**Background**

Laboratories and small plants need a clean, steady rough vacuum to back turbomolecular pumps and to empty dryers, furnaces and load locks. We want to sell them an oil-sealed, two-stage rotary vane vacuum pump with its own electric motor. It handles air, inert gas and water vapour.

We machine, grind, assemble and test in house. Suppliers nearby forge, cast iron and light metals, extrude, weld, cut and bend sheet, mould plastics and rubber, wind springs and coat.

**Goals**

- Displace at least 18 m³/h on a 50 Hz supply.
- Reach 0.005 mbar or lower with dry gas.
- Take 0.25 kg/h of water vapour without spoiling the oil. The user sets this by hand while the pump runs.
- If the power fails, neither oil nor air may run back into the customer's line.
- The user sees the oil level while the pump runs, and changes the oil without opening the pump.
- Factory cost of €900 at most, motor included, at 3,000 pumps a year.

**Constraints**

- At most 620 mm long, 190 mm wide and 305 mm high; at most 40 kg.
- Inlet: KF25 flange (ISO 2861), facing up.
- Outlet: G3/4 port, supplied with a nozzle for a hose of 15 mm bore. Customers' exhaust pipes may put 0.4 bar gauge on it.
- Supply: 230 V, single phase, through a C19 cord.
- Continuous duty, indoors, at 15 to 35 °C, including a cold start.
- Fingers must not reach moving parts (ISO 13857).
- It stands free on a bench or is screwed to a frame, and is lifted by one hook.

**Design reasoning**

**What the numbers ask for**

A four-pole motor turns at about 1,440 rpm, so 18 m³/h needs 208 cm³ a turn. I aim at 20.5 m³/h to cover leakage.

The gas work peaks when the inlet is at 1/e of the exhaust pressure. With 0.4 bar on the outlet and 0.16 bar to lift a valve, that is 0.0057 m³/s × 156,000 Pa / 2.72, about 330 W. Friction and cold oil come on top, so I take a 750 W motor with start and run capacitors. It gives 5 N·m.

Vacuum parts bear 1 bar from outside. The oil box is designed for 0.5 bar inside. The lifting eye gets three times the weight, 3 × 36 × 9.81 = 1,060 N, rounded to 1,100 N.

**Motor in line, pump inside its oil**

A belt drive at half speed would need 474 cm³ a turn for the same 20.5 m³/h, and so a first stage 160 mm long instead of 80. The motor is about 160 mm wide, so it can't lie beside the pump within 190 mm. Direct drive wins.

Pump and motor could stand on a common baseplate. A steel plate of 560 × 172 × 8 weighs 6 kg, which with the skids left out brings the pump to 41 kg, and the shafts would still need shimming. Instead a central adaptor carries everything. The pumping unit and oil box bolt to one face, and a dowelled motor plate to the other. Two skids of steel tube, with rubber pads and four 9 mm floor holes, carry the adaptor.

**Two stages on one iron rotor**

The first stage has a bore of 80, a rotor of 63.9 and a length of 80, with the rotor 8 off centre. Two vanes shut in about 1,490 mm² twice a turn, nearly 240 cm³. The second stage, bore 58 and length 40, takes 64 cm³. At high inlet pressure it can't swallow everything, so two valves on the first stage vent the rest straight into the oil box.

The rotor passes the top of the first bore at 0.05 mm, with oil in the gap. Aluminium stators would save weight, but over 80 mm and 45 K they grow 0.043 mm more than an iron rotor, which would open the end float of 0.08 by half. So the stators and rear cover are grey iron and the rotor is ductile iron.

The rotor is one piece on two plain bearings, with the second stage overhung. A third bearing in the rear cover would have to line up across two joints.

The vanes are phenolic laminate. A first-stage vane weighs 26 g and presses on the bore with about 13 N at speed; in steel it would be nearly 80 N. Springs between each pair hold the vanes out at low speed.

**Letting oil in, and shutting it out**

A plain hole from the sump would feed the stages by suction, but after a power cut it would go on feeding oil toward the customer's line. So a small vane pump on the shaft draws the oil, and a spring-loaded distributor passes it on only under pressure. Its side holes spill the surplus from 0.36 bar, and that spill keeps the exhaust valves under oil. When the shaft stops, the spring shuts the feed.

Air dissolved in the oil would spoil 0.005 mbar. Oil therefore enters at a groove in the middle bearing. Most goes to the second stage over a land of 2.5 mm. The rest passes a land of 11.5 mm into a ring room, which is vented to the second stage's suction side, and loses its air there before it reaches the first stage. A shaft seal in the first chamber's floor keeps the front bearing and oil pump outside the vacuum.

**Wet loads**

Vapour condenses if it is squeezed too far before the valve opens. A hand knob therefore admits filtered air to the second stage during compression. An M6 spindle moves a brass piston 1 mm a turn over 7 mm. Its lower O-ring leaves the seat after about three turns, an estimate still to be tested. A non-return ball stops gas from blowing back.

**Heat and fingers**

The oil box has about 0.27 m² of surface. In still air, 30 K above the room, that sheds 0.27 × 10 × 30, some 80 W, which is far too little. A 124 mm fan on the motor shaft blows under the side panels and along the box's fins. It draws through 40 slots no wider than 6, whose mouths lie 10 mm from the blades.

**What 3,000 a year and €900 decide**

- Oil box, motor plate and bezel are pressure die cast in A380. A die of perhaps €60,000 over 15,000 oil boxes adds €4 each, and the fins come free. The shapes need even walls and draft.
- The adaptor has heavy blocks that must hold vacuum, and pressure casting tends to leave pores in these. It is gravity die cast in A356, with straight galleries drilled from outside.
- Stators and cover are sand cast with stock on every working face, then bored and ground. The second stator is waisted by cores to leave room for oil.
- Rotor, inlet, distributor and valve pieces are turned, which asks for thread reliefs and lead-ins for seals.
- Vanes are milled from laminate sheet. Baffles are laser cut and bent from one thickness.
- Fan, knob, plugs, nozzle and panels are injection moulded with even walls. The valves' rubber pads are compression moulded.

**Bought parts**

The motor is an IEC 80 B14 unit, wired, with switch and C20 inlet. The jaw coupling is rated at 17 N·m. Shaft seals, O-rings, dowels, screws and the eye bolt are catalogue sizes; the sight glass, gauzes and long spring pins are bought to size.

**Order of assembly**

The inner seal, rotor and first vanes go into the first stator. The second stator, its vanes and the rear cover follow, then the oil pump and outer seal. The adaptor goes on its skids and receives the non-return ball and air line, then the pumping unit. Valves, baffles and distributor are fitted while everything is open, and four screws close the oil box over them. The motor comes on with its plate and fan. Inlet, eye bolt, air valve and panels are last.

**Check against the brief**

- Displacement: met, 237 cm³ × 1,440 × 60 = 20.5 m³/h against 18.
- 0.005 mbar: to be tested; I expect about 0.001.
- Water vapour, 0.25 kg/h: to be tested. Setting by hand while the pump runs: met, with the knob on top.
- No run-back after a power cut: to be tested with the air valve shut. Missed with it open: air still enters the second stage there, and can leak back to the inlet. A solenoid valve that closes without current must go in front of the air valve, wired behind the motor's switch and thermal cut-out; its place and price have to be worked out, and run-back tested with the air valve open too. The model that follows doesn't have this valve, and can't be released without it.
- Oil: met. A window with two marks shows 0.75 to 1.05 litres, and a drain plug empties the box. About 0.03 litres stay unless the pump is tipped.
- Size: met, 557 × 172 × 274 mm within 620 × 190 × 305. Mass: met, 36 kg against 40.
- Inlet, outlet and mains: met, with KF25 facing up, a G3/4 port with a 15 mm nozzle, and a C20 inlet for the cord.
- Outlet pressure: met by calculation. At 0.5 bar the seal's area gives 1,330 N, or 333 N on each M8 screw, whose proof load is about 21 kN in class 8.8. The box's end wall sees about 32 MPa where the label field leaves 3.4 mm; the alloy yields at about 160. Pumping against that pressure is to be tested.
- Continuous duty and cold start at 15 to 35 °C: to be tested.
- Guarding: not shown yet at the fan's inlet slots. ISO 13857 asks for 10 mm behind slots of 4 to 6, and the blades lie 10.4 mm behind the mouths as drawn. Casting tolerances and the motor's end float must be summed, and the fan set deeper if they take more than that 0.4. The air outlets beside the oil box and the bought motor's own grille are to be tested with a test finger.
- Standing and fixing: met, with the motor off too. Without motor and motor plate, 18.2 kg lie on average 89 mm behind the adaptor's face toward the oil box, and 4.4 kg lie 22 mm before it. The centre of mass is then (18.2 × 89 − 4.4 × 22) / 22.6, about 67 mm behind that face. Rear pads at 40 mm would let the pump tip toward its oil box, so they stand at 110, on skids that reach back 148. That costs 0.2 kg.
- Lifting: met by calculation. A forged M8 eye bolt, good for 140 kg, stands in a boss on the adaptor, 30 mm before the same face. At 1,100 N its 13 mm of thread load the cast A356 with about 7 MPa of shear, where the alloy bears some 50. There the motor's side, 12.6 kg × 176 mm, balances the oil box's side, 22.6 kg × 97 mm, to about 1%. An eye in the motor plate, 53 mm nearer the motor, would hang the pump about 20° nose down. The bolt is set 7 mm toward the knob, which leaves the inlet's clamp 31 mm from the inlet's axis and tilts the hanging pump about 3° sideways. A hook 12 mm thick with a throat of 24 clears inlet and knob.
- Cost: not costed. The bought motor, catalogue seals, castings close to shape and repeated pieces serve it. Prices for all pieces, the solenoid valve and the work in house must be summed against €900 before release.

design.py (build123d, millimetres) builds the pieces and their assembly, and ends with product, the parts list, where each made piece names the folder of its shop programs. Its other words: bodies: what moves as one, the first standing still; joins: how the copies of a body hold; joints: a tree, each at 0 in the pose drawn; holds_by: the pair that keeps a setting, or hand, or load; stops: copies that meet at the end of a range; couples: gears, screws, belts and cables; followers: pushed along until they touch; springs: their two ends; order: each copy with the way it comes from, and how far; show: about six seconds of the product at work; pushed: stays until it is moved on; yearly: how many are made in a year; spec: the ratings, loads, sizes and flows of such a product; fills: oil, gas, sand, potting or vacuum in a vessel, not drawn; tolerances: datums, sizes and fits that matter, by piece. Part 1 of 3:

FILE: design.py
"""Two-stage rotary vane vacuum pump, 20 m3/h. HV is the first (high-vacuum) stage, LV the second.

Pieces on the shaft have their origin on its axis, in the adaptor's joint face; x runs toward the motor.
"""
import math
from typing import NamedTuple

from build123d import *


# ---- Body
INCH = 25.4
WIDTH, HEIGHT, CORNER_R = 172, 206, 8
MID = 15  # the body's middle above the shaft
TOP, SOLE = MID + HEIGHT / 2, -90
CORNERS = [(y, MID + z) for y in (-76, 76) for z in (-90, 90)]  # M8 screws of oil box and motor plate
SKID_W, SKID_H, SKID_WALL = 1.5 * INCH, 7 / 8 * INCH, 2
SKID_FROM, SKID_TO, SKID_MITRE, SKID_Y = -148, 188, 52, 66
SKID_SCREWS, FLOOR_HOLES, PADS, PAD_H = (14, 50), (-138, 178), (-110, 152), 3  # the rear pads stand past the centre of mass without the motor, at -67
AXIS_Z = PAD_H + SKID_H - SOLE
SAND_STOCK, DIE_STOCK, SAND_DRAFT = 2.5, 0.7, 1.2
SHUT_OFF = 5  # degrees by which a mould's halves lean where they shut on each other
GROOVE_W, GROOVE_H = 5 / 32 * INCH, 2.3  # face groove for a cord of 3
EDGE_BREAK = 0.3  # on cut edges that a hand meets

# ---- Oil box
BOX_L, BOX_W, BOX_H, BOX_R, BOX_WALL, BOX_DRAFT = 202, 137, 198, 11, 4, 0.75
FLANGE_T, FLANGE_Y, LUG_L, LUG_W, LUG_H = 7, 73, 18, 26, 27
LUGS = [(s * (WIDTH - LUG_W) / 2, MID + t * (HEIGHT - LUG_H) / 2) for s in (-1, 1) for t in (-1, 1)]
FINS, FIN_PITCH, FIN_ROOT, FIN_TIP_Y, FIN_MID = 11, 14, 7, 81, 13.5
FIN_FROM, FIN_TO = 1.5 - BOX_L, -9  # they stop short of the panels, from under which the fan blows between them
RIDGE_Y, RIDGE_H = (28, 58), 2
BOX_SEAL = (135.5, 196.5, 10.25)  # width, height and corner radius of the groove's middle
PORT_X, PORT_Y, FILLER_Z, OUTLET_Z, SEAT_D, PORT_SEAL_H = -179, 39, 112.5, 116, 60, 1.5
G34, G14, G18 = (26.44, 1.814), (13.16, 1.337), (9.728, 0.907)  # ISO 228 pipe threads: diameter, pitch
DRAIN_X, DRAIN_Z, DRAIN_ROOF = -190, -71.5, 20  # the hole's lower edge is level with the floor
GLASS_Y, GLASS_Z, GLASS_W, GLASS_T, GLASS_SPAN, GLASS_SEAL_W, BEZEL_T = 40, -2, 30.5, 8, 80, 22, 4
GLASS_PLAY, GLASS_GROOVE_H = 0.2, 2.1  # the glass floats on its O-ring, clear of the seat
OIL_MARKS = (-8, 39)  # levels of 0.75 and 1.05 litres
BEZEL_W, BEZEL_H, FILLER_HEAD, DRAIN_HEAD, NOZZLE_CUP, NOZZLE_H = 38, 142, 39, 22, 41, 33
BEZEL_SCREWS = [(GLASS_Y, GLASS_Z + z) for z in (-61, 61)]

# ---- Adaptor, motor plate and panels
ADAPTOR_L, PLATE_END, MOTOR_X, PLATE_WALL = 64, 85, 102, 4
PANEL_W, PANEL_T, PANEL_LIP, PANEL_SEAT, PANEL_SCREW_DEEP = ADAPTOR_L - 0.6, 2.5, 9, 77, 6
PLATE_DOWELS = [(0, MID + z) for z in (-95, 95)]
DOWEL_D, DOWEL_DEEP, DOWEL_SLOT = 6, 11, (7, 6.03)  # the plate's lower hole is a slot that points to the upper one
EYE_X, EYE_Y, EYE_D, EYE_BAR = 30, 7, 36, 8  # the eye bolt stands above the centre of mass, clear of the inlet's clamp
VENTS, VENT_W, VENT_CONE_R = 40, 6, 76  # ISO 13857: slots of 6 at most, whose mouths lie 10 or more from the fan
SHROUD_X, SHROUD_R, SHROUD_T = 75, 63, 3  # the ring in which the fan runs
MOTOR_SPIGOT, MOTOR_PCD, MOTOR_SHAFT, MOTOR_SHAFT_L, MOTOR_SEAT_T = 80, 100, 19, 40, 6  # IEC 80 B14
INLET_X, INLET_Y, INLET_H, INLET_THREAD, INLET_DEEP, INLET_SEAL_D = 25, -42, 18, (33, 1.5), 18, 39.5
BALLAST_X, KNOB_Y, KNOB_D, KNOB_H, KNOB_FLUTES = 28, 55, 45, 22, 12
PISTON_D, PISTON_L, PISTON_OFFSET, STROKE = 16, 49.5, 3, 7  # off the spindle's axis, so that it can't turn
SEAT_BORE, SEAT_TOP, RAMP_TOP, RAMP_ANGLE, UNDERCUT_D = 14, 73.5, 68.5, 14, 17  # the ballast valve's seat, and the room under it
COLLAR_T, BEARING_PLATE_T, PLATE_SCREW_X, SPINDLE_D, SPINDLE_FLAT, SPINDLE_H = 3, 5, 12, 8, 3, 13
AIR_Z, AIR_SEAT, LINE_Y, LINE_Z, LINE_D, LINE_SOCKET, BALL_SEAT, BALL_PORT = 76, 71, 47, 62, 3 / 8 * INCH, 7, 18, 4


def polar(r, angle, z=0):
    """(y, z) at an angle from the top toward +y."""
    return r * math.sin(math.radians(angle)), z + r * math.cos(math.radians(angle))


# ---- Pumping unit: 237 and 64 cm3 a turn
HV_BORE, HV_ROTOR, HV_L, HV_E, HV_WALL, HV_TOP = 80, 64, 80, 8, 20, 72
LV_BORE, LV_ROTOR, LV_L, LV_E, LV_WALL, LV_TOP = 58, 46, 40, 5.97, 20, 56
HV_END = -HV_WALL - HV_L
LV_FLOOR = HV_END - LV_WALL
LV_END = LV_FLOOR - LV_L
WAIST_Y, WAIST_FROM, WAIST_TO = 38, LV_END + 7, HV_END - 16  # the LV stator is narrow between its flanges, which leaves the sump its 1.05 litres
COVER_T, COVER_TOP, STATOR_R, EAR_T = 18, 76, 60, 14
COVER_END = LV_END - COVER_T
JOURNAL, SEAL_LAND, SHAFT_END_D, SEAL_LAND_X, HUB_X = 30, 20, 14, 14, 30
INNER_SEAL_D, OUTER_SEAL_D, SEAL_W, INNER_SEAL_LEAD = 40, 35, 7, 0.4
INNER_SEAL_X = -HV_WALL + SEAL_W + 0.3  # its seat in the HV chamber's floor: front bearing and oil pump lie outside the vacuum
BEARING_PLAY, PLAY, TOP_GAP = 0.05, 0.04, 0.05  # on the journals' diameters; at each HV rotor face; between HV rotor and bore
CORNER_BREAK = 0.3  # on rotor and vanes, to clear the R0.2 that the boring tool leaves at each chamber's floor
VANE_PLAY = 0.07  # at each end: laminate grows more than iron when hot
SLOT, VANE_T, TIP_R, HV_VANE_H, LV_VANE_H, SPRING_HOLE = 7, 6.95, 3, 35, 25, 4
HV_SPRINGS, HV_SPRING_DEEP, LV_SPRINGS, LV_SPRING_DEEP = (-22, 22), 14, (-12, 0, 12), 10
TIES = [(y, z - HV_E) for y in (-30, 30) for z in (-54.5, 54.5)]
EARS, TOP_SCREW = [(-52, -52), (52, -52)], (-14, 64)
STATOR_DOWELS = [(y, -HV_E) for y in (-45, 45)]
STATOR_SEAL_D, SHAFT_OPENING_SEAL_D, PORT_SEAL_D = 103.5, 83.5, 31  # middles of the O-ring grooves
SUCTION, SUCTION_D, SUCTION_PORTS = (-38, 52), 22, [(x, -30) for x in (-42, -66)]
TRANSFER_R, TRANSFER_ANGLE, CHANNEL_W, CHANNEL_DEEP = 43, 33, 3 / 8 * INCH, 12
TRANSFER = polar(TRANSFER_R, TRANSFER_ANGLE, -HV_E)
CHANNEL = [TRANSFER, polar(TRANSFER_R, 0, -HV_E), polar(TRANSFER_R, -22, -HV_E), polar(LV_BORE / 2 - 2, -48, -LV_E)]
HV_VALVES, LV_VALVES, WELL_D, WELL_DEEP = [(-46, 18), (-72, 18)], [(LV_END + 23, 13)], 20, 12
PAD_T, PAD_NIPPLE, PAD_LIFT = 4, 6.5, 3
SHEET, BAFFLE_RISE, BAFFLE_FOOT, BAFFLE_END = 0.06 * INCH, 12, 22, 16
HV_BAFFLE_SCREWS = [(x, y - BAFFLE_FOOT) for x, y in HV_VALVES]
LV_BAFFLE_SCREWS = [(x + dx, y - BAFFLE_FOOT) for x, y in LV_VALVES for dx in (-9, 9)]
SPRAY_SCREWS, SPRAY_W, SPRAY_LEG, SPRAY_SLOPE, SPRAY_ROOF = [(-12, 40), (12, 40)], 44, 42, 24, 38
BALLAST_GROOVE, BALLAST_GROOVE_W, BALLAST_GROOVE_H = [(45, -2), (27, -8)], 3 / 16 * INCH, 8

# ---- Oil circuit
# Sump > strainer > oil pump > front bearing and distributor (0.45 bar) > gallery > groove in the middle journal.
# From there most oil passes the short land into the LV stage. The rest passes the bearing into a ring room that the
# LV stage keeps evacuated, and gives up its air before the HV rotor's face takes it along.
OIL_ROTOR, OIL_BORE, OIL_E, OIL_L, BLADE_T, BLADE_L, BLADE_TIP_R = 27, 31, 1.9, 8, 5, 30.4, 2
HOUSING_D, HOUSING_L, CARRIER_L, HOUSING_SEAL_D, HOUSING_SEAL_W, HOUSING_SEAL_H = 74, 18, 9, 50.5, 1 / 8 * INCH, 1.5
REGISTER_D, REGISTER_L = 42, 3  # the seal carrier's spigot in the housing
HOUSING_SCREWS, HOUSING_PINS = [polar(31, a) for a in (90, 210, 330)], [polar(31, a) for a in (60, 240)]  # together they fit one way only
OIL_X, OIL_IN, OIL_OUT, SEAL_DRAIN, OIL_FEED_X, OIL_GALLERY = -7, (0, -19), (-3, 19), (0, -18), -23.5, (4, 37)
OIL_GROOVE_X, OIL_GROOVE_D, OIL_GROOVE_W = LV_FLOOR + 4, 43, 3
DEGAS_D, DEGAS_L, DEGAS_VENT = 52, 3, (-25.5, 0)  # the ring room, and its vent and overflow to the LV suction side
STRAINER_X, STRAINER_Z = -9.5, -65
DISTRIBUTOR, DISTRIBUTOR_PIN = (-17.5, -2), (-5, 13)  # the pin from the distributor's axis
DISTRIBUTOR_D, DISTRIBUTOR_BORE, DISTRIBUTOR_FLOOR, DISTRIBUTOR_H, DISTRIBUTOR_LIFT, RUBBER_T, CAP_T = 34, 28, 5, 26, 4, 2, 4
GUTTER_Y, GUTTER_W, GUTTER_H = HV_VALVES[0][1], INCH / 4, 3  # leads the distributor's spill through all three valve wells
HV_GUTTER, LV_GUTTER = [HV_VALVES[0], (HV_END - 2, GUTTER_Y)], [(HV_END + 2, GUTTER_Y), (LV_VALVES[0][0], GUTTER_Y)]
PIN_D, PIN_L, PIN_POSITION = 4, 10, 0.02

# ---- Drive
HUB_D, HUB_L = 40, 16
SHAFT_END = HUB_X + HUB_L
MOTOR_HUB_X = MOTOR_X - MOTOR_SHAFT_L
KEY_B, KEY_L, KEY_DEEP = 5, 12, 3
FAN_D, FAN_DRUM, FAN_BOSS, FAN_FROM, FAN_TO, FAN_WALL, FAN_BLADES, FAN_BLADE_W = 124, 70, 28, 73, 85.5, 2.4, 9, 21
FAN_HUB_X, FAN_BORE, FAN_KEYWAY = MOTOR_HUB_X + HUB_L, MOTOR_SHAFT + 0.03, (6.05, 12.2)
FRAME_FROM, COWL_X, MOTOR_END, FRAME_R, FRAME_FIN = 123, 274, 354, 63, 79
SIDE_FINS = [(0, 79), (11, 79), (22, 79), (33, 77), (43, 74), (52, 66)]  # height, reach
TBOX_X, TBOX_L, TBOX_W, TBOX_FROM, TBOX_TO = 210, 188, 128, 99, 147
SWITCH_X, SOCKET_X, SWITCH_Z = 153, 274, 128

PX, NX, PY, NY, PZ, NZ = (1, 0, 0), (-1, 0, 0), (0, 1, 0), (0, -1, 0), (0, 0, 1), (0, 0, -1)
ON_BASE = (Align.CENTER, Align.CENTER, Align.MIN)
LEAD_SLOPE = math.tan(math.radians(30))


class Holes(NamedTuple):
    """Like holes: drill (pointed), flat (flat floor), ream, or tap (d and pitch of the thread). lead: width of a 30 degree lead-in for a seal."""
    name: str
    kind: str
    way: tuple
    places: list
    d: float
    depth: float
    pitch: float = 0
    lead: float = 0

    @property
    def pilot(self):
        """Diameter and full depth of the drill that goes first."""
        if self.kind == "tap":
            return round(self.d - self.pitch, 1) if self.d < 14 else round(2 * (self.d - self.pitch)) / 2, self.depth + 2 * self.pitch
        return (self.d - (0.2 if self.d < 13 else 0.5), self.depth + 1) if self.kind == "ream" else (self.d, self.depth)

    @property
    def point(self):
        """Height of that drill's tip."""
        return 0.3 * self.pilot[0] if self.kind in ("drill", "tap") and self.pilot[0] <= 25 else 0


def at_x(x, places):
    return [(x, y, z) for y, z in places]


def at_z(z, places):
    return [(x, y, z) for x, y in places]


def drill(table):
    """Cuts a table of holes in the part being built."""
    for holes in table:
        (pilot, deep), r = holes.pilot, holes.d / 2
        step = [(r, holes.depth), (pilot / 2, holes.depth)] if pilot < holes.d else []
        mouth = [(r + holes.lead, 0), (r, holes.lead / LEAD_SLOPE)] if holes.lead else [(r, 0)]
        tool = turned([(0, 0), *mouth, *step, (pilot / 2, deep), (0, deep + holes.point)])
        add([Plane(place, z_dir=holes.way) * tool for place in holes.places], mode=Mode.SUBTRACT)


def prism(outline, start, end, taper=0, plane=Plane.YZ):
    """An outline drawn out along the plane's normal, narrowing toward its end."""
    with BuildPart() as body:
        with BuildSketch():
            add(outline)
        extrude(amount=end - start)
    solids = body.solids()
    if taper:
        solids = [s.draft([f for f in s.faces() if abs(f.normal_at().Z) < 0.5], Plane.XY, math.copysign(taper, end - start)) for s in solids]
    return plane.offset(start) * Part(solids)


def turned(profile, plane=Plane.XY):
    """A profile of (radius, height) revolved about the plane's normal."""
    with BuildPart() as body:
        with BuildSketch(Plane.XZ):
            with BuildLine():
                Polyline(*profile, close=True)
            make_face()
        revolve(axis=Axis.Z)
    return plane * body.part


def disc(d, *places, bore=0):
    with BuildSketch() as sketch:
        with Locations(*places or [(0, 0)]):
            Circle(d / 2)
            if bore:
                Circle(bore / 2, mode=Mode.SUBTRACT)
    return sketch.sketch


def panel(u0, u1, v0, v1, r=0):
    with BuildSketch() as sketch:
        with Locations(((u0 + u1) / 2, (v0 + v1) / 2)):
            RectangleRounded(abs(u1 - u0), abs(v1 - v0), r) if r else Rectangle(abs(u1 - u0), abs(v1 - v0))
    return sketch.sketch


def centred(u, v, w, h, r=0):
    return panel(u - w / 2, u + w / 2, v - h / 2, v + h / 2, r)


def track(points, width):
    """What a cutter of that width sweeps along the points."""
    with BuildSketch() as sketch:
        for a, b in zip(points, points[1:]):
            a, b = Vector(a), Vector(b)
            with Locations((a + b) / 2):
                SlotCenterToCenter((b - a).length, width, rotation=math.degrees(math.atan2(b.Y - a.Y, b.X - a.X)))
    return sketch.sketch


def blended(radius, *shapes, less=()):
    """Outlines merged into one, with every sharp corner rounded."""
    with BuildSketch() as sketch:
        for shape in shapes:
            add(shape)
        for shape in less:
            add(shape, mode=Mode.SUBTRACT)
        edges = sketch.face().outer_wire().order_edges()
        corners = [a @ 1 for a, b in zip(edges, [*edges[1:], edges[0]]) if (a % 1).get_angle(b % 0) > 3]
        fillet([v for v in sketch.vertices() if any((Vector(v) - c).length < 0.01 for c in corners)], radius)
    return sketch.sketch


def groove(x, way, d, place, width=GROOVE_W, deep=GROOVE_H):
    return prism(disc(d + width, place, bore=d - width), x, x + way * deep)


def trim(x0, x1, z0=-200, z1=200):
    """Faces the casting being built to these planes."""
    add(prism(panel(-200, 200, z0, z1), x0, x1), mode=Mode.INTERSECT)


# ---------------------------------------------------------------- oil box
GLASS_X = -BOX_L + BEZEL_T
GLASS_SEAT = GLASS_X + GLASS_T + GLASS_PLAY
BOX_PORTS = [(PORT_X, -PORT_Y, FILLER_Z), (PORT_X, PORT_Y, OUTLET_Z)]
BOX_HOLES = [
    Holes("corner screws", "drill", NX, at_x(0, CORNERS), 9, LUG_L + 1),
    Holes("bezel screws", "tap", PX, at_x(GLASS_X, BEZEL_SCREWS), 6, 9.5, 1),
    Holes("drain seal", "flat", PX, [(DRAIN_X, 0, DRAIN_Z)], 19.5, 1.8),
    Holes("drain G1/4", "tap", PX, [(DRAIN_X, 0, DRAIN_Z)], G14[0], 13, G14[1]),
    Holes("filler and outlet seals", "flat", NZ, BOX_PORTS, 33, PORT_SEAL_H),
    Holes("filler and outlet G3/4", "tap", NZ, BOX_PORTS, G34[0], 17, G34[1])]


def glass_outline(width):
    return track([(GLASS_Y, GLASS_Z + s * GLASS_SPAN / 2) for s in (-1, 1)], width)


def bezel_outline(play=0):
    return centred(GLASS_Y, GLASS_Z, BEZEL_W + play, BEZEL_H + play, 8)


def oil_box_room():
    w, h, r = BOX_SEAL
    with BuildPart() as room:
        add(prism(centred(0, MID, BOX_W - 2 * BOX_WALL, BOX_H - 2 * BOX_WALL, BOX_R - BOX_WALL), DIE_STOCK, BOX_WALL - BOX_L, BOX_DRAFT))
        fillet(room.edges().group_by(Axis.X)[0], 1.5)
        for y, z in CORNERS:  # the lugs are cored outside the seal, and bear on the adaptor all round their screws
            add(prism(blended(1.2, centred(y - math.copysign(7, y), z, 24, 18, 4), less=[centred(0, MID, w + 6, h + 6, r + 3)]), DIE_STOCK, FLANGE_T - LUG_L, 1.2))
        add(prism(panel(GLASS_Y - 23, 70, GLASS_Z - 75, GLASS_Z + 75, 8), -BOX_L, GLASS_X + BOX_WALL, 3), mode=Mode.SUBTRACT)
        add(prism(glass_outline(39), -BOX_L, GLASS_SEAT + 5, 3), mode=Mode.SUBTRACT)
        add(prism(disc(15, *BEZEL_SCREWS), -BOX_L, GLASS_X + 16, 3), mode=Mode.SUBTRACT)
        add(prism(panel(-21, 21, -100, DRAIN_Z + DRAIN_ROOF + BOX_WALL, 8), -BOX_L, DRAIN_X + BOX_WALL, 3), mode=Mode.SUBTRACT)
        add(prism(centred(0, DRAIN_Z - 6, 23, 35, 11), -BOX_L, DRAIN_X + 10, 3), mode=Mode.SUBTRACT)
        add(prism(panel(-PORT_Y - 17, 17 - PORT_Y, FILLER_Z - 8.5, 130, 3), -BOX_L, PORT_X + 18, 1), mode=Mode.SUBTRACT)
    return room.part


def oil_box_casting():
    with BuildPart() as box:
        add(prism(centred(0, MID, BOX_W, BOX_H, BOX_R), DIE_STOCK, -BOX_L, BOX_DRAFT))
        fillet(box.edges().group_by(Axis.X)[0], 4)
        for y in (-41, 41):  # feet
            add(prism(centred(y, MID - BOX_H / 2 + 3, 36, 8, 3), -BOX_L + 27, -BOX_L + 4, 1))
        add(prism(disc(DRAIN_HEAD + 3, (0, DRAIN_Z)), DRAIN_X, DRAIN_X + 8, 10))
        add(prism(centred(0, MID, 140, HEIGHT - 0.4), DIE_STOCK, -FLANGE_T, 2))
        with BuildSketch(Plane.XZ):  # the top rises to the flange
            Polygon((-FLANGE_T, TOP - 0.5), (0.5 - LUG_L, TOP - 4.5), (0.5 - LUG_L, TOP - 7), (-FLANGE_T, TOP - 7), align=None)
        extrude(amount=WIDTH / 2 - LUG_W + 3, both=True)
        add(prism(panel(*RIDGE_Y, MID, MID + BOX_H / 2 + RIDGE_H, 4), DIE_STOCK, PORT_X, BOX_DRAFT))
        for y, z in LUGS:
            add(prism(centred(y, z, LUG_W, LUG_H, 6), DIE_STOCK, -LUG_L, 1))
        with BuildSketch(Plane.XY.offset(MID)):  # the flange's sides leave the air ducts open
            Polygon((DIE_STOCK, -FLANGE_Y), (DIE_STOCK, FLANGE_Y), (-4, FLANGE_Y - 0.3), (FIN_TO, 66), (FIN_TO, -66), (-4, 0.3 - FLANGE_Y), align=None)
        extrude(amount=HEIGHT / 2 - LUG_H + 6, both=True)
        fin = prism(panel(FIN_FROM, FIN_TO + 1, -FIN_ROOT / 2, FIN_ROOT / 2, 3), -63, -FIN_TIP_Y + 0.5, 7, Plane.XZ)
        with Locations(*[(0, 0, FIN_MID + (k - FINS // 2) * FIN_PITCH) for k in range(FINS)]):
            add(fin)
            add(fin, rotation=(180, 0, 0))
        add(prism(centred(PORT_X + 2, PORT_Y, 44, 46, 6), FILLER_Z - 4, OUTLET_Z + DIE_STOCK, 8, Plane.XY))
        add(prism(disc(40, (PORT_X, -PORT_Y)), FILLER_Z - 4, FILLER_Z + DIE_STOCK, 8, Plane.XY))
        add(oil_box_room(), mode=Mode.SUBTRACT)
        add(prism(bezel_outline(1), -BOX_L, GLASS_X, 3), mode=Mode.SUBTRACT)
        add(prism(glass_outline(GLASS_W + 1), GLASS_X - 1, GLASS_SEAT - DIE_STOCK, 3), mode=Mode.SUBTRACT)
        add(prism(glass_outline(14), GLASS_X, GLASS_SEAT + 6, 3), mode=Mode.SUBTRACT)
        add(prism(disc(4.4, *BEZEL_SCREWS), GLASS_X - 1, GLASS_X + 11, 2), mode=Mode.SUBTRACT)
        add(prism(disc(10.5, (0, DRAIN_Z)), DRAIN_X - 1, DRAIN_X + 10, 2), mode=Mode.SUBTRACT)
        add(prism(panel(-54, 10, -49, 66, 3), -BOX_L, -BOX_L + 0.6, 10), mode=Mode.SUBTRACT)  # field for the rating label
        add(prism(panel(-17, 17, -100, DRAIN_Z + DRAIN_ROOF, 5), -BOX_L, DRAIN_X, 3), mode=Mode.SUBTRACT)
        add(prism(disc(8.4, *CORNERS), -LUG_L, FLANGE_T - LUG_L, 2), mode=Mode.SUBTRACT)
        add(prism(disc(23.5, *[p[:2] for p in BOX_PORTS]), OUTLET_Z + 1, FILLER_Z - 13, 2.5, Plane.XY), mode=Mode.SUBTRACT)
    return box.part


def make_oil_box():
    w, h, r = BOX_SEAL
    with BuildPart() as box:
        add(oil_box_casting())
        trim(-BOX_L - 1, 0, z1=TOP + 1)
        for x, y, z in BOX_PORTS:
            add(prism(disc(SEAT_D, (x, y)), z, z + 2, plane=Plane.XY), mode=Mode.SUBTRACT)
        with BuildSketch(Plane.YZ):
            add(centred(0, MID, w + GROOVE_W, h + GROOVE_W, r + GROOVE_W / 2))
            add(centred(0, MID, w - GROOVE_W, h - GROOVE_W, r - GROOVE_W / 2), mode=Mode.SUBTRACT)
        extrude(amount=-GROOVE_H, mode=Mode.SUBTRACT)
        add(prism(glass_outline(GLASS_W + 1), GLASS_X, GLASS_SEAT), mode=Mode.SUBTRACT)
        with BuildSketch(Plane.YZ.offset(GLASS_SEAT)):
            add(glass_outline(GLASS_SEAL_W + GROOVE_W))
            add(glass_outline(GLASS_SEAL_W - GROOVE_W), mode=Mode.SUBTRACT)
        extrude(amount=GLASS_GROOVE_H, mode=Mode.SUBTRACT)
        drill(BOX_HOLES)
    return box.part


def make_bezel():
    with BuildPart() as bezel:
        add(prism(bezel_outline(), GLASS_X, -BOX_L, 1))
        add(prism(glass_outline(15), -BOX_L, GLASS_X, 10), mode=Mode.SUBTRACT)
        for z in OIL_MARKS:
            add(prism(centred(GLASS_Y, z, BEZEL_W - 8, 1.2), -BOX_L, -BOX_L + 0.4, 15), mode=Mode.SUBTRACT)
        with Locations(*[Plane(p, z_dir=NX) for p in at_x(-BOX_L, BEZEL_SCREWS)]):
            CounterSinkHole(3.3, 6.72, BEZEL_T, 90)
    return bezel.part


def make_plug(thread, head_d, grip_h):
    """A hollow screw plug with a blade for the fingers."""
    with BuildPart() as plug:
        r = thread[0] / 2
        add(turned([(r - 2.6, -10), (r - 0.8, -10), (r, -9.2), (r, 0), (head_d / 2, 0), (head_d / 2 - 0.05, 2.8), (head_d / 2 - 1, 3.5), (0, 3.5), (0, 0.5), (r - 2.9, 0.5)]))
        add(prism(centred(0, 0, head_d - 3, 4.4, 2), 3.4, 3.5 + grip_h, 4, Plane.XY))
    return plug.part


def make_filler_plug():
    return make_plug(G34, FILLER_HEAD, 10)


def make_drain_plug():
    return make_plug(G14, DRAIN_HEAD, 10)


def make_outlet_nozzle():
    """A nozzle of 15 standing in a cup that catches oil from the hose."""
    r, cup = G34[0] / 2, NOZZLE_CUP / 2
    return turned([(10.5, -10), (r - 0.8, -10), (r, -9.2), (r, 0), (cup, 0), (cup - 0.3, 13), (cup - 1.5, 15), (cup - 3.1, 15), (cup - 3.4, 3), (7.8, 3),
                   (7.4, NOZZLE_H - 1), (6.8, NOZZLE_H), (5.2, NOZZLE_H), (5.6, 0), (10.2, 0)])


# ---------------------------------------------------------------- adaptor
PISTON_Y = KNOB_Y - PISTON_OFFSET
PISTON_TOP = TOP - COLLAR_T
PISTON_FLOOR = PISTON_TOP - PISTON_L - STROKE
RAMP_FOOT = RAMP_TOP - (UNDERCUT_D - SEAT_BORE) / 2 / math.tan(math.radians(RAMP_ANGLE))
ADAPTOR_WALL = 13
ADAPTOR_HOLES = [
    Holes("oil box screws", "tap", PX, at_x(0, CORNERS), 8, 15, 1.25),
    Holes("pumping unit screws", "tap", PX, at_x(0, [*EARS, TOP_SCREW]), 8, 22.5, 1.25),
    Holes("suction port", "flat", PX, at_x(0, [SUCTION]), SUCTION_D, INLET_X),
    Holes("motor plate screws", "tap", NX, at_x(ADAPTOR_L, CORNERS), 8, 20, 1.25),
    Holes("motor plate dowels", "ream", NX, at_x(ADAPTOR_L, PLATE_DOWELS), DOWEL_D, 10),
    Holes("inlet thread", "tap", NZ, [(INLET_X, INLET_Y, TOP)], INLET_THREAD[0], INLET_DEEP - 3, INLET_THREAD[1]),
    Holes("inlet gallery", "flat", NZ, [(INLET_X, INLET_Y, TOP)], 26, TOP - SUCTION[1] + 12),
    Holes("skid screws", "tap", PZ, [(x, s * SKID_Y, SOLE) for x in SKID_SCREWS for s in (-1, 1)], 8, 16, 1.25),
    Holes("eye bolt", "tap", NZ, [(EYE_X, EYE_Y, TOP)], 8, 15, 1.25),
    Holes("filter seat", "flat", NY, [(BALLAST_X, AIR_SEAT + 3, AIR_Z)], 16, 3),
    Holes("filter G1/8", "tap", NY, [(BALLAST_X, AIR_SEAT, AIR_Z)], G18[0], 7.5, G18[1]),
    Holes("air port", "drill", NY, [(BALLAST_X, AIR_SEAT, AIR_Z)], 4, 14),
    *[Holes("panel seat", "flat", (0, -s, 0), [(ADAPTOR_L / 2, s * (PANEL_SEAT + 3), MID)], 16, 3) for s in (-1, 1)],
    *[Holes("panel screw", "tap", (0, -s, 0), [(ADAPTOR_L / 2, s * PANEL_SEAT, MID)], 5, 9, 0.8) for s in (-1, 1)]]
BALLAST_HOLES = [
    Holes("ballast line socket", "flat", PX, [(0, LINE_Y, LINE_Z)], 9.6, LINE_SOCKET, lead=0.5),
    Holes("ball chamber", "flat", PX, [(0, LINE_Y, LINE_Z)], 7.5, BALL_SEAT),
    Holes("ball seat", "drill", PX, [(0, LINE_Y, LINE_Z)], BALL_PORT, BALLAST_X - 3),
    Holes("piston bore", "ream", NZ, [(BALLAST_X, PISTON_Y, TOP)], PISTON_D, TOP - SEAT_TOP - 1, lead=0.6),
    Holes("valve seat", "ream", NZ, [(BALLAST_X, PISTON_Y, SEAT_TOP)], SEAT_BORE, SEAT_TOP - PISTON_FLOOR - 1, lead=0.7),
    Holes("bearing plate screws", "tap", NZ, [(BALLAST_X + s * PLATE_SCREW_X, KNOB_Y, TOP) for s in (-1, 1)], 4, 9, 0.7)]


def adaptor_casting():
    """An open-backed block; cooling air passes between its corner lugs, under the panels."""
    x0, x1 = -SAND_STOCK, ADAPTOR_L + SAND_STOCK
    lug_y, lug_z, face_y = WIDTH / 2 - PANEL_T - 0.3, HEIGHT / 2 - PANEL_T - 0.3, WIDTH / 2 - PANEL_LIP - 0.3
    outside = [panel(-73.5, 73.5, SOLE, TOP), panel(-79, 79, MID - 7, MID + 7),
               panel(-face_y, face_y, TOP - 10, TOP + 3), panel(-face_y, face_y, SOLE - 3, SOLE + 10),
               *[panel(-lug_y, lug_y, MID + s * (lug_z - 23), MID + s * lug_z, 4.7) for s in (-1, 1)]]
    bosses = [*[panel(s * 56, s * 90, SOLE, SOLE + 27) for s in (-1, 1)], *[panel(s * 60, s * 90, TOP - 26, TOP) for s in (-1, 1)],
              *[centred(s * 70, MID, 20, 15) for s in (-1, 1)], *[centred(y, z, 15, 18) for y, z in PLATE_DOWELS]]
    with BuildPart() as block:
        add(prism(blended(1.6, *outside), x0, x1, 1))
        add(prism(blended(3, panel(-67, 67, SOLE + 6, TOP - 5), less=bosses), x1, ADAPTOR_WALL, 2), mode=Mode.SUBTRACT)
        add(prism(panel(-71, INLET_Y + 25, SUCTION[1] - 19, TOP, 8), 0, INLET_X + 25, 2))
        add(prism(panel(PISTON_Y - 15, 71, LINE_Z - 15, TOP, 8), 0, BALLAST_X + 18, 2))
        add(prism(disc(21, TOP_SCREW), 0, 31, 2))
        add(prism(panel(EYE_Y - 13, EYE_Y + 13, TOP - 26, TOP, 4), 0, EYE_X + 14, 2))
        for y, z in EARS:
            add(prism(centred(y * 1.1, z - 8, 28, 36, 9), 0, 31, 2))
        add(prism(disc(HOUSING_D - 4), ADAPTOR_WALL + 1, x0, 2), mode=Mode.SUBTRACT)
        add(prism(disc(23, (INLET_X, INLET_Y)), TOP + 4, SUCTION[1] - 9, 2, Plane.XY), mode=Mode.SUBTRACT)
    return block.part


def make_adaptor():
    with BuildPart() as adaptor:
        add(adaptor_casting())
        trim(0, ADAPTOR_L, SOLE, TOP)
        add(prism(disc(HOUSING_D), 0, ADAPTOR_WALL + 1), mode=Mode.SUBTRACT)
        add(groove(0, 1, SHAFT_OPENING_SEAL_D, (0, 0)), mode=Mode.SUBTRACT)
        add(groove(0, 1, PORT_SEAL_D, SUCTION), mode=Mode.SUBTRACT)
        add(prism(disc(INLET_SEAL_D + GROOVE_W, (INLET_X, INLET_Y), bore=INLET_SEAL_D - GROOVE_W), TOP, TOP - GROOVE_H, plane=Plane.XY), mode=Mode.SUBTRACT)
        drill(ADAPTOR_HOLES + BALLAST_HOLES)
        with Locations((BALLAST_X, PISTON_Y)):  # the port to the ballast line opens in this undercut, clear of the O-ring
            add(turned([(0, RAMP_TOP), (SEAT_BORE / 2, RAMP_TOP), (UNDERCUT_D / 2, RAMP_FOOT), (UNDERCUT_D / 2, PISTON_FLOOR), (0, PISTON_FLOOR)]), mode=Mode.SUBTRACT)
    return adaptor.part


def panel_section(half, z, r):
    with BuildSketch() as sketch:
        Polygon((-half, -PANEL_LIP), (half, -PANEL_LIP), (half - 0.2, z), (0.2 - half, z), align=None)
        fillet(sketch.vertices().group_by(Axis.Y)[-1], r)
    return sketch.sketch


def side_panel_room():
    return prism(panel_section(HEIGHT / 2 - PANEL_T + 0.15, -PANEL_T, CORNER_R - PANEL_T), -PANEL_W, PANEL_W)


def make_side_panel():
    """Its show face lies on z = 0; the lips curl round the adaptor's lugs."""
    boss = WIDTH / 2 - PANEL_SEAT
    with BuildPart() as cover:
        add(prism(panel_section(HEIGHT / 2, 0, CORNER_R), -PANEL_W / 2, PANEL_W / 2))
        add(side_panel_room(), mode=Mode.SUBTRACT)
        add(prism(disc(13), -1, -boss, 1.5, Plane.XY))
        add(turned([(0, 0), (4.7, 0), (4.5, -PANEL_SCREW_DEEP), (2.8, -PANEL_SCREW_DEEP), (2.7, -boss), (0, -boss)]), mode=Mode.SUBTRACT)
    return cover.part


MOTOR_SCREWS = [polar(MOTOR_PCD / 2, a) for a in (45, 135, 225, 315)]
PLATE_SCREW_SEAT = ADAPTOR_L + 7
PLATE_HOLES = [
    Holes("corner screws", "drill", PX, at_x(ADAPTOR_L, CORNERS), 9, 9),
    Holes("upper dowel", "ream", PX, at_x(ADAPTOR_L, PLATE_DOWELS[1:]), DOWEL_D, DOWEL_DEEP),
    Holes("motor screws", "drill", NX, at_x(MOTOR_X, MOTOR_SCREWS), 6.6, MOTOR_SEAT_T + 1)]


def motor_plate_room():
    x0, web, seat = ADAPTOR_L - DIE_STOCK, PLATE_END - PLATE_WALL, MOTOR_X - MOTOR_SEAT_T
    bosses = [*[centred(y * 1.1, z + (z - MID) / 12, 37, 37, 10) for y, z in CORNERS], *[centred(y, z + (z - MID) / 25, 11.5, 19, 5) for y, z in PLATE_DOWELS]]
    with BuildPart() as room:
        add(prism(blended(2, centred(0, MID, WIDTH - 2 * PLATE_WALL, HEIGHT - 2 * PLATE_WALL), less=bosses), x0, web, 2.5))
        add(prism(disc(2 * (SHROUD_R + SHROUD_T + 1)), web, SHROUD_X, 3), mode=Mode.SUBTRACT)
        add(turned([(0, SHROUD_X), (SHROUD_R + 0.5, SHROUD_X), (SHROUD_R, PLATE_END), (59, seat), (MOTOR_SPIGOT / 2 - 0.6, seat), (MOTOR_SPIGOT / 2 - 1, MOTOR_X + DIE_STOCK), (0, MOTOR_X + DIE_STOCK)], Plane.YZ))
        add(prism(disc(5.4, *PLATE_DOWELS), x0, web, 2))
    return room.part


def motor_plate_casting():
    with BuildPart() as plate:
        add(prism(centred(0, MID, WIDTH, HEIGHT, CORNER_R), ADAPTOR_L - DIE_STOCK, PLATE_END, 1.2))
        fillet(plate.edges().group_by(Axis.X)[-1], 1.5)
        add(turned([(0, PLATE_END), (VENT_CONE_R, PLATE_END), (61, MOTOR_X + DIE_STOCK), (0, MOTOR_X + DIE_STOCK)], Plane.YZ))
        vent = prism(panel(-VENT_W / 2, VENT_W / 2, 56.8, 78, 1.5), MOTOR_X + 1, PLATE_END, 2.5)
        with Locations(*[Rot(360 * k / VENTS, 0, 0) for k in range(VENTS)]):
            add(vent, mode=Mode.SUBTRACT)
        add(motor_plate_room(), mode=Mode.SUBTRACT)
        add(prism(disc(15, *CORNERS), PLATE_END, PLATE_SCREW_SEAT, 2.5), mode=Mode.SUBTRACT)
        add(prism(disc(8.2, *CORNERS), PLATE_SCREW_SEAT, ADAPTOR_L - 1, 3), mode=Mode.SUBTRACT)
    return plate.part


def make_motor_plate():
    with BuildPart() as plate:
        add(motor_plate_casting())
        trim(ADAPTOR_L, MOTOR_X)
        add(prism(disc(MOTOR_SPIGOT), MOTOR_X - MOTOR_SEAT_T, MOTOR_X), mode=Mode.SUBTRACT)
        drill(PLATE_HOLES)
        with BuildSketch(Plane.YZ.offset(ADAPTOR_L)):
            with Locations(PLATE_DOWELS[0]):
                SlotOverall(*DOWEL_SLOT, rotation=90)
        extrude(amount=DOWEL_DEEP, mode=Mode.SUBTRACT)
    return plate.part


SKID_HOLES = [
    Holes("way in for the screws", "drill", PZ, [(x, 0, 0) for x in SKID_SCREWS], 15, SKID_WALL + 1),
    Holes("adaptor screws", "drill", NZ, [(x, 0, SKID_H) for x in SKID_SCREWS], 9, SKID_WALL + 1),
    Holes("floor screws", "drill", PZ, [(x, 0, 0) for x in FLOOR_HOLES], 9, SKID_WALL + 1)]


def make_skid():
    lean = SKID_H * math.tan(math.radians(SKID_MITRE))
    with BuildPart() as skid:
        with BuildSketch(Plane.YZ.offset(SKID_FROM)):
            add(centred(0, SKID_H / 2, SKID_W, SKID_H, 3))
            add(centred(0, SKID_H / 2, SKID_W - 2 * SKID_WALL, SKID_H - 2 * SKID_WALL, 3 - SKID_WALL), mode=Mode.SUBTRACT)
        extrude(amount=SKID_TO - SKID_FROM)
        with BuildSketch(Plane.XZ):
            Polygon((SKID_FROM, 0), (SKID_TO, 0), (SKID_TO - lean, SKID_H), (SKID_FROM + lean, SKID_H), align=None)
        extrude(amount=SKID_W, both=True, mode=Mode.INTERSECT)
        drill(SKID_HOLES)
    return skid.part


# ---------------------------------------------------------------- inlet and gas ballast
# KF25 flange (ISO 2861): rim 40 x 3, back at 15 degrees, recess 26.2 x 2.5
KF_D, KF_RIM, KF_SLOPE, KF_NECK, KF_RECESS, KF_DEEP, INLET_BORE = 40, 3, 15, 28, 26.2, 2.5, 24
KF_BACK = INLET_H - KF_RIM - (KF_D - KF_NECK) / 2 * math.tan(math.radians(KF_SLOPE))
INLET_END, INLET_FLATS, INLET_COLLAR, INLET_BOSS = 1.3 - INLET_DEEP, 32, 2, 8  # the collar seats before the end meets the filter
INLET_SHANK = [(14.5, INLET_END), (15, INLET_END + 0.5), (15, -14), (16.5, -12.5), (16.5, -4.5), (15.3, -3.3), (15.3, 0), (23, 0), (23, INLET_COLLAR)]
INLET_NECK = [(18, INLET_COLLAR), (18, INLET_BOSS), (KF_NECK / 2, INLET_BOSS), (KF_NECK / 2, KF_BACK), (KF_D / 2, INLET_H - KF_RIM), (KF_D / 2, INLET_H)]
INLET_INSIDE = [(KF_RECESS / 2, INLET_H), (KF_RECESS / 2, INLET_H - KF_DEEP), (INLET_BORE / 2, INLET_H - KF_DEEP), (INLET_BORE / 2, INLET_END)]


def make_inlet():
    with BuildPart() as inlet:
        add(turned(INLET_SHANK + INLET_NECK + INLET_INSIDE))
        corners = [*INLET_SHANK[-2:], INLET_NECK[1], *INLET_NECK[-2:], INLET_INSIDE[0]]
        chamfer([e for e in inlet.edges().filter_by(GeomType.CIRCLE) for r, z in corners if abs(e.radius - r) + abs(e.arc_center.Z - z) < 0.01], EDGE_BREAK)
        with Locations(*[(0, s * (INLET_FLATS / 2 + 3), INLET_COLLAR) for s in (-1, 1)]):
            Box(40, 6, INLET_BOSS - INLET_COLLAR, align=ON_BASE, mode=Mode.SUBTRACT)
    return inlet.part


SPINDLE_TIP = -COLLAR_T - 16
SPINDLE = [(2.3, SPINDLE_TIP), (3, SPINDLE_TIP + 0.7), (3, -COLLAR_T - 2), (2.3, -COLLAR_T - 2), (2.3, -COLLAR_T), (4.7, -COLLAR_T), (4.7, 0),
           (SPINDLE_D / 2 - 0.025, 0), (SPINDLE_D / 2 - 0.025, SPINDLE_H)]
SPINDLE_HOLES = [Holes("knob screw", "tap", NZ, [(0, 0, SPINDLE_H)], 4, 7.5, 0.7)]
KNOB_SEAT, KNOB_WEB, KNOB_FILLET = BEARING_PLATE_T + 0.2, 2.5, 1.3


def make_spindle():
    with BuildPart() as spindle:
        add(turned([(0, SPINDLE_TIP), *SPINDLE, (0, SPINDLE_H)]))
        for s in (-1, 1):
            add(prism(panel(s * SPINDLE_FLAT, s * 6, -5, 5), KNOB_SEAT, SPINDLE_H, plane=Plane.XY), mode=Mode.SUBTRACT)
        drill(SPINDLE_HOLES)
    return spindle.part


PISTON_RINGS, PISTON_GROOVES, PISTON_GROOVE_W = (-25, -45.2), (PISTON_D - 3.9, SEAT_BORE - 3.9), 3.15
PISTON_WAIST, PISTON_NOSE = (-28.5, -42.2, 11), 1
PISTON = [(SEAT_BORE / 2 - 0.05 - PISTON_NOSE, -PISTON_L), (SEAT_BORE / 2 - 0.05, PISTON_NOSE - PISTON_L), (SEAT_BORE / 2 - 0.05, PISTON_WAIST[0]),
          (PISTON_D / 2 - 0.05, PISTON_WAIST[0]), (PISTON_D / 2 - 0.05, -0.4), (PISTON_D / 2 - 0.45, 0)]
PISTON_HOLES = [Holes("spindle thread", "tap", NZ, [(0, PISTON_OFFSET, 0)], 6, 17.5, 1)]


def make_piston():
    """Stepped, so that neither O-ring touches a port. The lower one shuts the seat, and leaves it down the ramp after three turns."""
    with BuildPart() as piston:
        add(turned([(0, -PISTON_L), *PISTON, (0, 0)]))
        for z, root in zip(PISTON_RINGS, PISTON_GROOVES):
            add(prism(disc(20, bore=root), z - PISTON_GROOVE_W / 2, z + PISTON_GROOVE_W / 2, plane=Plane.XY), mode=Mode.SUBTRACT)
        add(prism(disc(20, bore=PISTON_WAIST[2]), *PISTON_WAIST[:2], plane=Plane.XY), mode=Mode.SUBTRACT)
        drill(PISTON_HOLES)
    return piston.part


BEARING_PLATE_D = 34.5


def make_bearing_plate():
    with BuildPart() as plate:
        Cylinder(BEARING_PLATE_D / 2, BEARING_PLATE_T, align=ON_BASE)
        Hole(SPINDLE_D / 2)
        with Locations(*[(s * PLATE_SCREW_X, 0, BEARING_PLATE_T) for s in (-1, 1)]):
            CounterSinkHole(2.25, 4.48, counter_sink_angle=90)
    return plate.part


KNOB_FROM, CAP_D, CAP_H, CAP_PEG = 2, 32, 1.5, 9.4
KNOB_TOP = KNOB_FROM + KNOB_H


def make_knob():
    r, web = KNOB_D / 2, KNOB_TOP - CAP_H
    with BuildPart() as knob:
        add(turned([(r - 2.8, KNOB_FROM), (r, KNOB_FROM), (r - 0.5, KNOB_TOP - 2.5), (r - 1.2, KNOB_TOP - 0.8), (r - 3, KNOB_TOP), (CAP_D / 2 + 0.2, KNOB_TOP),
                    (CAP_D / 2 + 0.1, web), (CAP_PEG / 2, web), (CAP_PEG / 2, web - 2.8), (4.3, SPINDLE_H + KNOB_WEB), (2.3, SPINDLE_H + KNOB_WEB), (2.2, SPINDLE_H), (0, SPINDLE_H),
                    (0, KNOB_SEAT), (6.7, KNOB_SEAT), (7.1, web - KNOB_WEB), (r - 3.3, web - KNOB_WEB + 0.5)]))
        fillet(knob.edges().filter_by(GeomType.CIRCLE).filter_by_position(Axis.Z, web - KNOB_WEB - 0.1, web - KNOB_WEB + 0.6), KNOB_FILLET)  # where the web meets hub and skirt
        with BuildSketch() as socket:
            Circle(SPINDLE_D / 2 + 0.125)
            Rectangle(2 * SPINDLE_FLAT + 0.25, 10, mode=Mode.INTERSECT)
        add(prism(socket.sketch, KNOB_SEAT, SPINDLE_H, 0.5, Plane.XY), mode=Mode.SUBTRACT)
        with PolarLocations(r + 7.5, KNOB_FLUTES, 180 / KNOB_FLUTES):
            Cone(8.1, 8.7, KNOB_TOP, align=ON_BASE, mode=Mode.SUBTRACT)
    return knob.part


def make_knob_cap():
    z, r = KNOB_TOP - CAP_H, CAP_PEG / 2
    return turned([(0, KNOB_TOP), (CAP_D / 2 - 0.03, KNOB_TOP), (CAP_D / 2, z), (r + 0.15, z), (r + 0.15, z - 2.2), (r - 0.2, z - 2.6), (r - 1, z - 2.6), (r - 1.1, z), (0, z)])


LINE_FROM, LINE_TO, LINE_BORE, LINE_GROOVE = LV_END - 6, LINE_SOCKET - 0.5, LINE_D - 2 * 2.5, (7.2, 2)  # with end play, so that the stator seats
LINE_RINGS, LINE_END_D = (LINE_FROM + 3, LINE_TO - 3), 9.35
LINE_ENDS = [[(LINE_END_D / 2 - 0.4, x), (LINE_END_D / 2, x + way * 0.7), (LINE_END_D / 2, x + way * 8), (LINE_D / 2, x + way * 8.3)] for x, way in ((LINE_FROM, 1), (LINE_TO, -1))]


def make_ballast_line():
    with BuildPart() as line:
        add(turned([(LINE_BORE / 2, LINE_FROM), *LINE_ENDS[0], *LINE_ENDS[1][::-1], (LINE_BORE / 2, LINE_TO)], Plane.YZ))
        for x in LINE_RINGS:
            add(prism(disc(12, bore=LINE_GROOVE[0]), x - LINE_GROOVE[1] / 2, x + LINE_GROOVE[1] / 2), mode=Mode.SUBTRACT)
    return line.part


# ---------------------------------------------------------------- pumping unit
def stator_outline(r, y0, top, *more):
    return blended(4, disc(2 * r, (0, -HV_E)), disc(21, *[t for t in TIES if t[1] < 0]), panel(y0, 40, 0, top), *more)


def cored_chamber(d, drop, mouth, floor):
    with BuildPart() as core:
        add(prism(disc(d, (0, -drop)), mouth - SAND_STOCK, floor - SAND_STOCK, 1.5))
        fillet(core.edges().sort_by(Axis.X)[-1], 3)
    return core.part


HV_HOLES = [
    Holes("tie screws", "tap", PX, at_x(HV_END, TIES), 8, 17, 1.25),
    Holes("port to the LV stage", "drill", PX, at_x(HV_END, [TRANSFER]), 9, 16),
    Holes("top screw", "drill", PX, at_x(HV_END, [TOP_SCREW]), 9, 55),
    Holes("ear screw seats", "flat", PX, at_x(-EAR_T - 2, EARS), 14, 2),
    Holes("top screw", "drill", NX, at_x(0, [TOP_SCREW]), 9, 50),
    Holes("ear screws", "drill", NX, at_x(0, EARS), 9, EAR_T + 3),
    Holes("suction gallery", "drill", NX, at_x(0, [SUCTION]), SUCTION_D, 70),
    Holes("oil pump screws", "tap", NX, at_x(0, HOUSING_SCREWS), 5, 10, 0.8),
    Holes("oil pump pins", "ream", NX, at_x(0, HOUSING_PINS), PIN_D, PIN_L / 2),
    Holes("oil pump ports", "drill", NX, at_x(0, [OIL_IN, OIL_OUT]), 5, -OIL_X),
    Holes("suction ports", "drill", NZ, at_z(HV_TOP, SUCTION_PORTS), 14.5, HV_TOP - 10),
    Holes("suction port plugs", "tap", NZ, at_z(HV_TOP, SUCTION_PORTS), 16, 18, 1.5),
    Holes("valve wells", "flat", NZ, at_z(HV_TOP, HV_VALVES), WELL_D, WELL_DEEP),
    Holes("valve ports", "drill", NZ, at_z(HV_TOP, HV_VALVES), 10, HV_TOP - 22),
    Holes("baffle screws", "tap", NZ, at_z(HV_TOP, HV_BAFFLE_SCREWS), 5, 10, 0.8),
    Holes("strainer seat", "ream", PZ, [(STRAINER_X, 0, STRAINER_Z - 5)], 15, 8),
    Holes("oil from the sump", "drill", PZ, [(OIL_X, 0, STRAINER_Z)], 6.5, OIL_IN[1] - STRAINER_Z + 1)]
HV_DOWELS = Holes("dowels", "ream", PX, at_x(HV_END, STATOR_DOWELS), DOWEL_D, 10)
DISTRIBUTOR_PIN_FOOT = (DISTRIBUTOR[0] + DISTRIBUTOR_PIN[0], DISTRIBUTOR[1] + DISTRIBUTOR_PIN[1], HV_TOP - 7.5)

HV_OIL_HOLES = [
    Holes("oil to the front bearing and distributor", "drill", NZ, [(OIL_X, OIL_OUT[0], HV_TOP)], 6.5, HV_TOP - 12),
    Holes("oil to the gallery", "drill", NZ, [(OIL_FEED_X, OIL_GALLERY[0], HV_TOP)], 5, HV_TOP - OIL_GALLERY[1]),
    Holes("distributor pin", "ream", NZ, [(*DISTRIBUTOR_PIN_FOOT[:2], HV_TOP)], PIN_D, HV_TOP - DISTRIBUTOR_PIN_FOOT[2]),
    Holes("distributor screw", "tap", NZ, at_z(HV_TOP, [DISTRIBUTOR]), 4, 12, 0.7)]
HV_DRAIN = Holes("from the inner seal to the oil pump's intake", "drill", NX, at_x(0, [SEAL_DRAIN]), 2.5, 0.3 - INNER_SEAL_X)
HV_GALLERY = Holes("oil to the middle bearing", "drill", PX, at_x(HV_END, [OIL_GALLERY]), 5, OIL_FEED_X - HV_END)


def hv_stator_casting():
    with BuildPart() as stator:
        add(prism(stator_outline(STATOR_R, -59, HV_TOP + 4), SAND_STOCK, HV_END - SAND_STOCK, SAND_DRAFT))
        for y, z in EARS:
            add(prism(track([(y, z), (y * 0.7, z * 0.7)], 21), SAND_STOCK, -EAR_T - 2, 2))
        add(cored_chamber(HV_BORE - 4, HV_E, HV_END, -HV_WALL), mode=Mode.SUBTRACT)
        add(prism(disc(JOURNAL - 5), -HV_WALL - SAND_STOCK, SAND_STOCK, 2), mode=Mode.SUBTRACT)
    return stator.part


def make_hv_stator():
    with BuildPart() as stator:
        add(hv_stator_casting())
        trim(HV_END, 0, z1=HV_TOP)
        add(prism(disc(HV_BORE, (0, -HV_E)), HV_END, -HV_WALL), mode=Mode.SUBTRACT)
        add(prism(disc(JOURNAL), -HV_WALL, 0), mode=Mode.SUBTRACT)
        drill([Holes("seal seat", "flat", PX, [(-HV_WALL, 0, 0)], INNER_SEAL_D, INNER_SEAL_X + HV_WALL, lead=INNER_SEAL_LEAD)])
        add(groove(HV_END, 1, STATOR_SEAL_D, (0, -HV_E)), mode=Mode.SUBTRACT)
        add(prism(track(HV_GUTTER, GUTTER_W), HV_TOP, HV_TOP - GUTTER_H, plane=Plane.XY), mode=Mode.SUBTRACT)
        drill([*HV_HOLES, HV_DOWELS, *HV_OIL_HOLES, HV_DRAIN, HV_GALLERY])
    return stator.part


GALLERY_PLUG = (OIL_GROOVE_X, OIL_GALLERY[0], LV_TOP)
LV_HOLES = [
    Holes("tie screws", "drill", NX, at_x(HV_END, TIES), 9, LV_WALL + LV_L + 1),
    Holes("port from the HV stage", "drill", NX, at_x(HV_END, [TRANSFER]), 9, LV_WALL + LV_L + 1),
    Holes("dowels", "ream", NX, at_x(HV_END, STATOR_DOWELS), DOWEL_D, DOWEL_DEEP),
    Holes("oil gallery", "drill", NX, at_x(HV_END, [OIL_GALLERY]), 5, HV_END - OIL_GROOVE_X),
    Holes("vent of the ring room", "drill", NX, at_x(HV_END, [DEGAS_VENT]), 2.5, LV_WALL + 0.5),
    Holes("oil to the middle bearing", "drill", NZ, [GALLERY_PLUG], 4, LV_TOP - LV_ROTOR / 2 + 2),
    Holes("plug R1/8", "tap", NZ, [GALLERY_PLUG], G18[0], 10, G18[1]),
    Holes("valve well", "flat", NZ, at_z(LV_TOP, LV_VALVES), WELL_D, WELL_DEEP),
    Holes("valve port", "drill", NZ, at_z(LV_TOP, LV_VALVES), 8, LV_TOP - 14),
    Holes("baffle screws", "tap", NZ, at_z(LV_TOP, LV_BAFFLE_SCREWS), 5, 10, 0.8)]


def lv_stator_casting():
    floor = LV_FLOOR - SAND_STOCK
    with BuildPart() as stator:
        add(prism(stator_outline(STATOR_R - 1, -40, LV_TOP + 3.5), HV_END + SAND_STOCK, LV_END - SAND_STOCK, SAND_DRAFT))
        add(cored_chamber(LV_BORE - 5, LV_E, LV_END, LV_FLOOR), mode=Mode.SUBTRACT)
        add(prism(disc(LV_ROTOR - 12, (0, -3)), floor, HV_END + SAND_STOCK, 2), mode=Mode.SUBTRACT)
        with BuildSketch():
            with Locations(((WAIST_FROM + WAIST_TO) / 2, -WAIST_Y)):
                Trapezoid(WAIST_TO - WAIST_FROM + 1, STATOR_R - WAIST_Y, 88, align=(Align.CENTER, Align.MAX))
            fillet(vertices().group_by(Axis.Y)[-1], 4)
            mirror(about=Plane.XZ)
        extrude(amount=HEIGHT / 2, both=True, mode=Mode.SUBTRACT)
    return stator.part


def make_lv_stator():
    with BuildPart() as stator:
        add(lv_stator_casting())
        trim(LV_END, HV_END, z1=LV_TOP)
        add(prism(disc(LV_BORE, (0, -LV_E)), LV_END, LV_FLOOR), mode=Mode.SUBTRACT)
        add(prism(disc(LV_ROTOR), LV_FLOOR, HV_END), mode=Mode.SUBTRACT)
        add(prism(disc(DEGAS_D), HV_END, HV_END - DEGAS_L), mode=Mode.SUBTRACT)
        add(prism(track(CHANNEL, CHANNEL_W), LV_END, LV_END + CHANNEL_DEEP), mode=Mode.SUBTRACT)  # over the top, to the LV inlet
        add(prism(track(LV_GUTTER, GUTTER_W), LV_TOP, LV_TOP - GUTTER_H, plane=Plane.XY), mode=Mode.SUBTRACT)
        drill(LV_HOLES)
    return stator.part


TIE_SEAT, COVER_PLUG = COVER_END + 12, (LV_END - 10, LINE_Y, COVER_TOP)
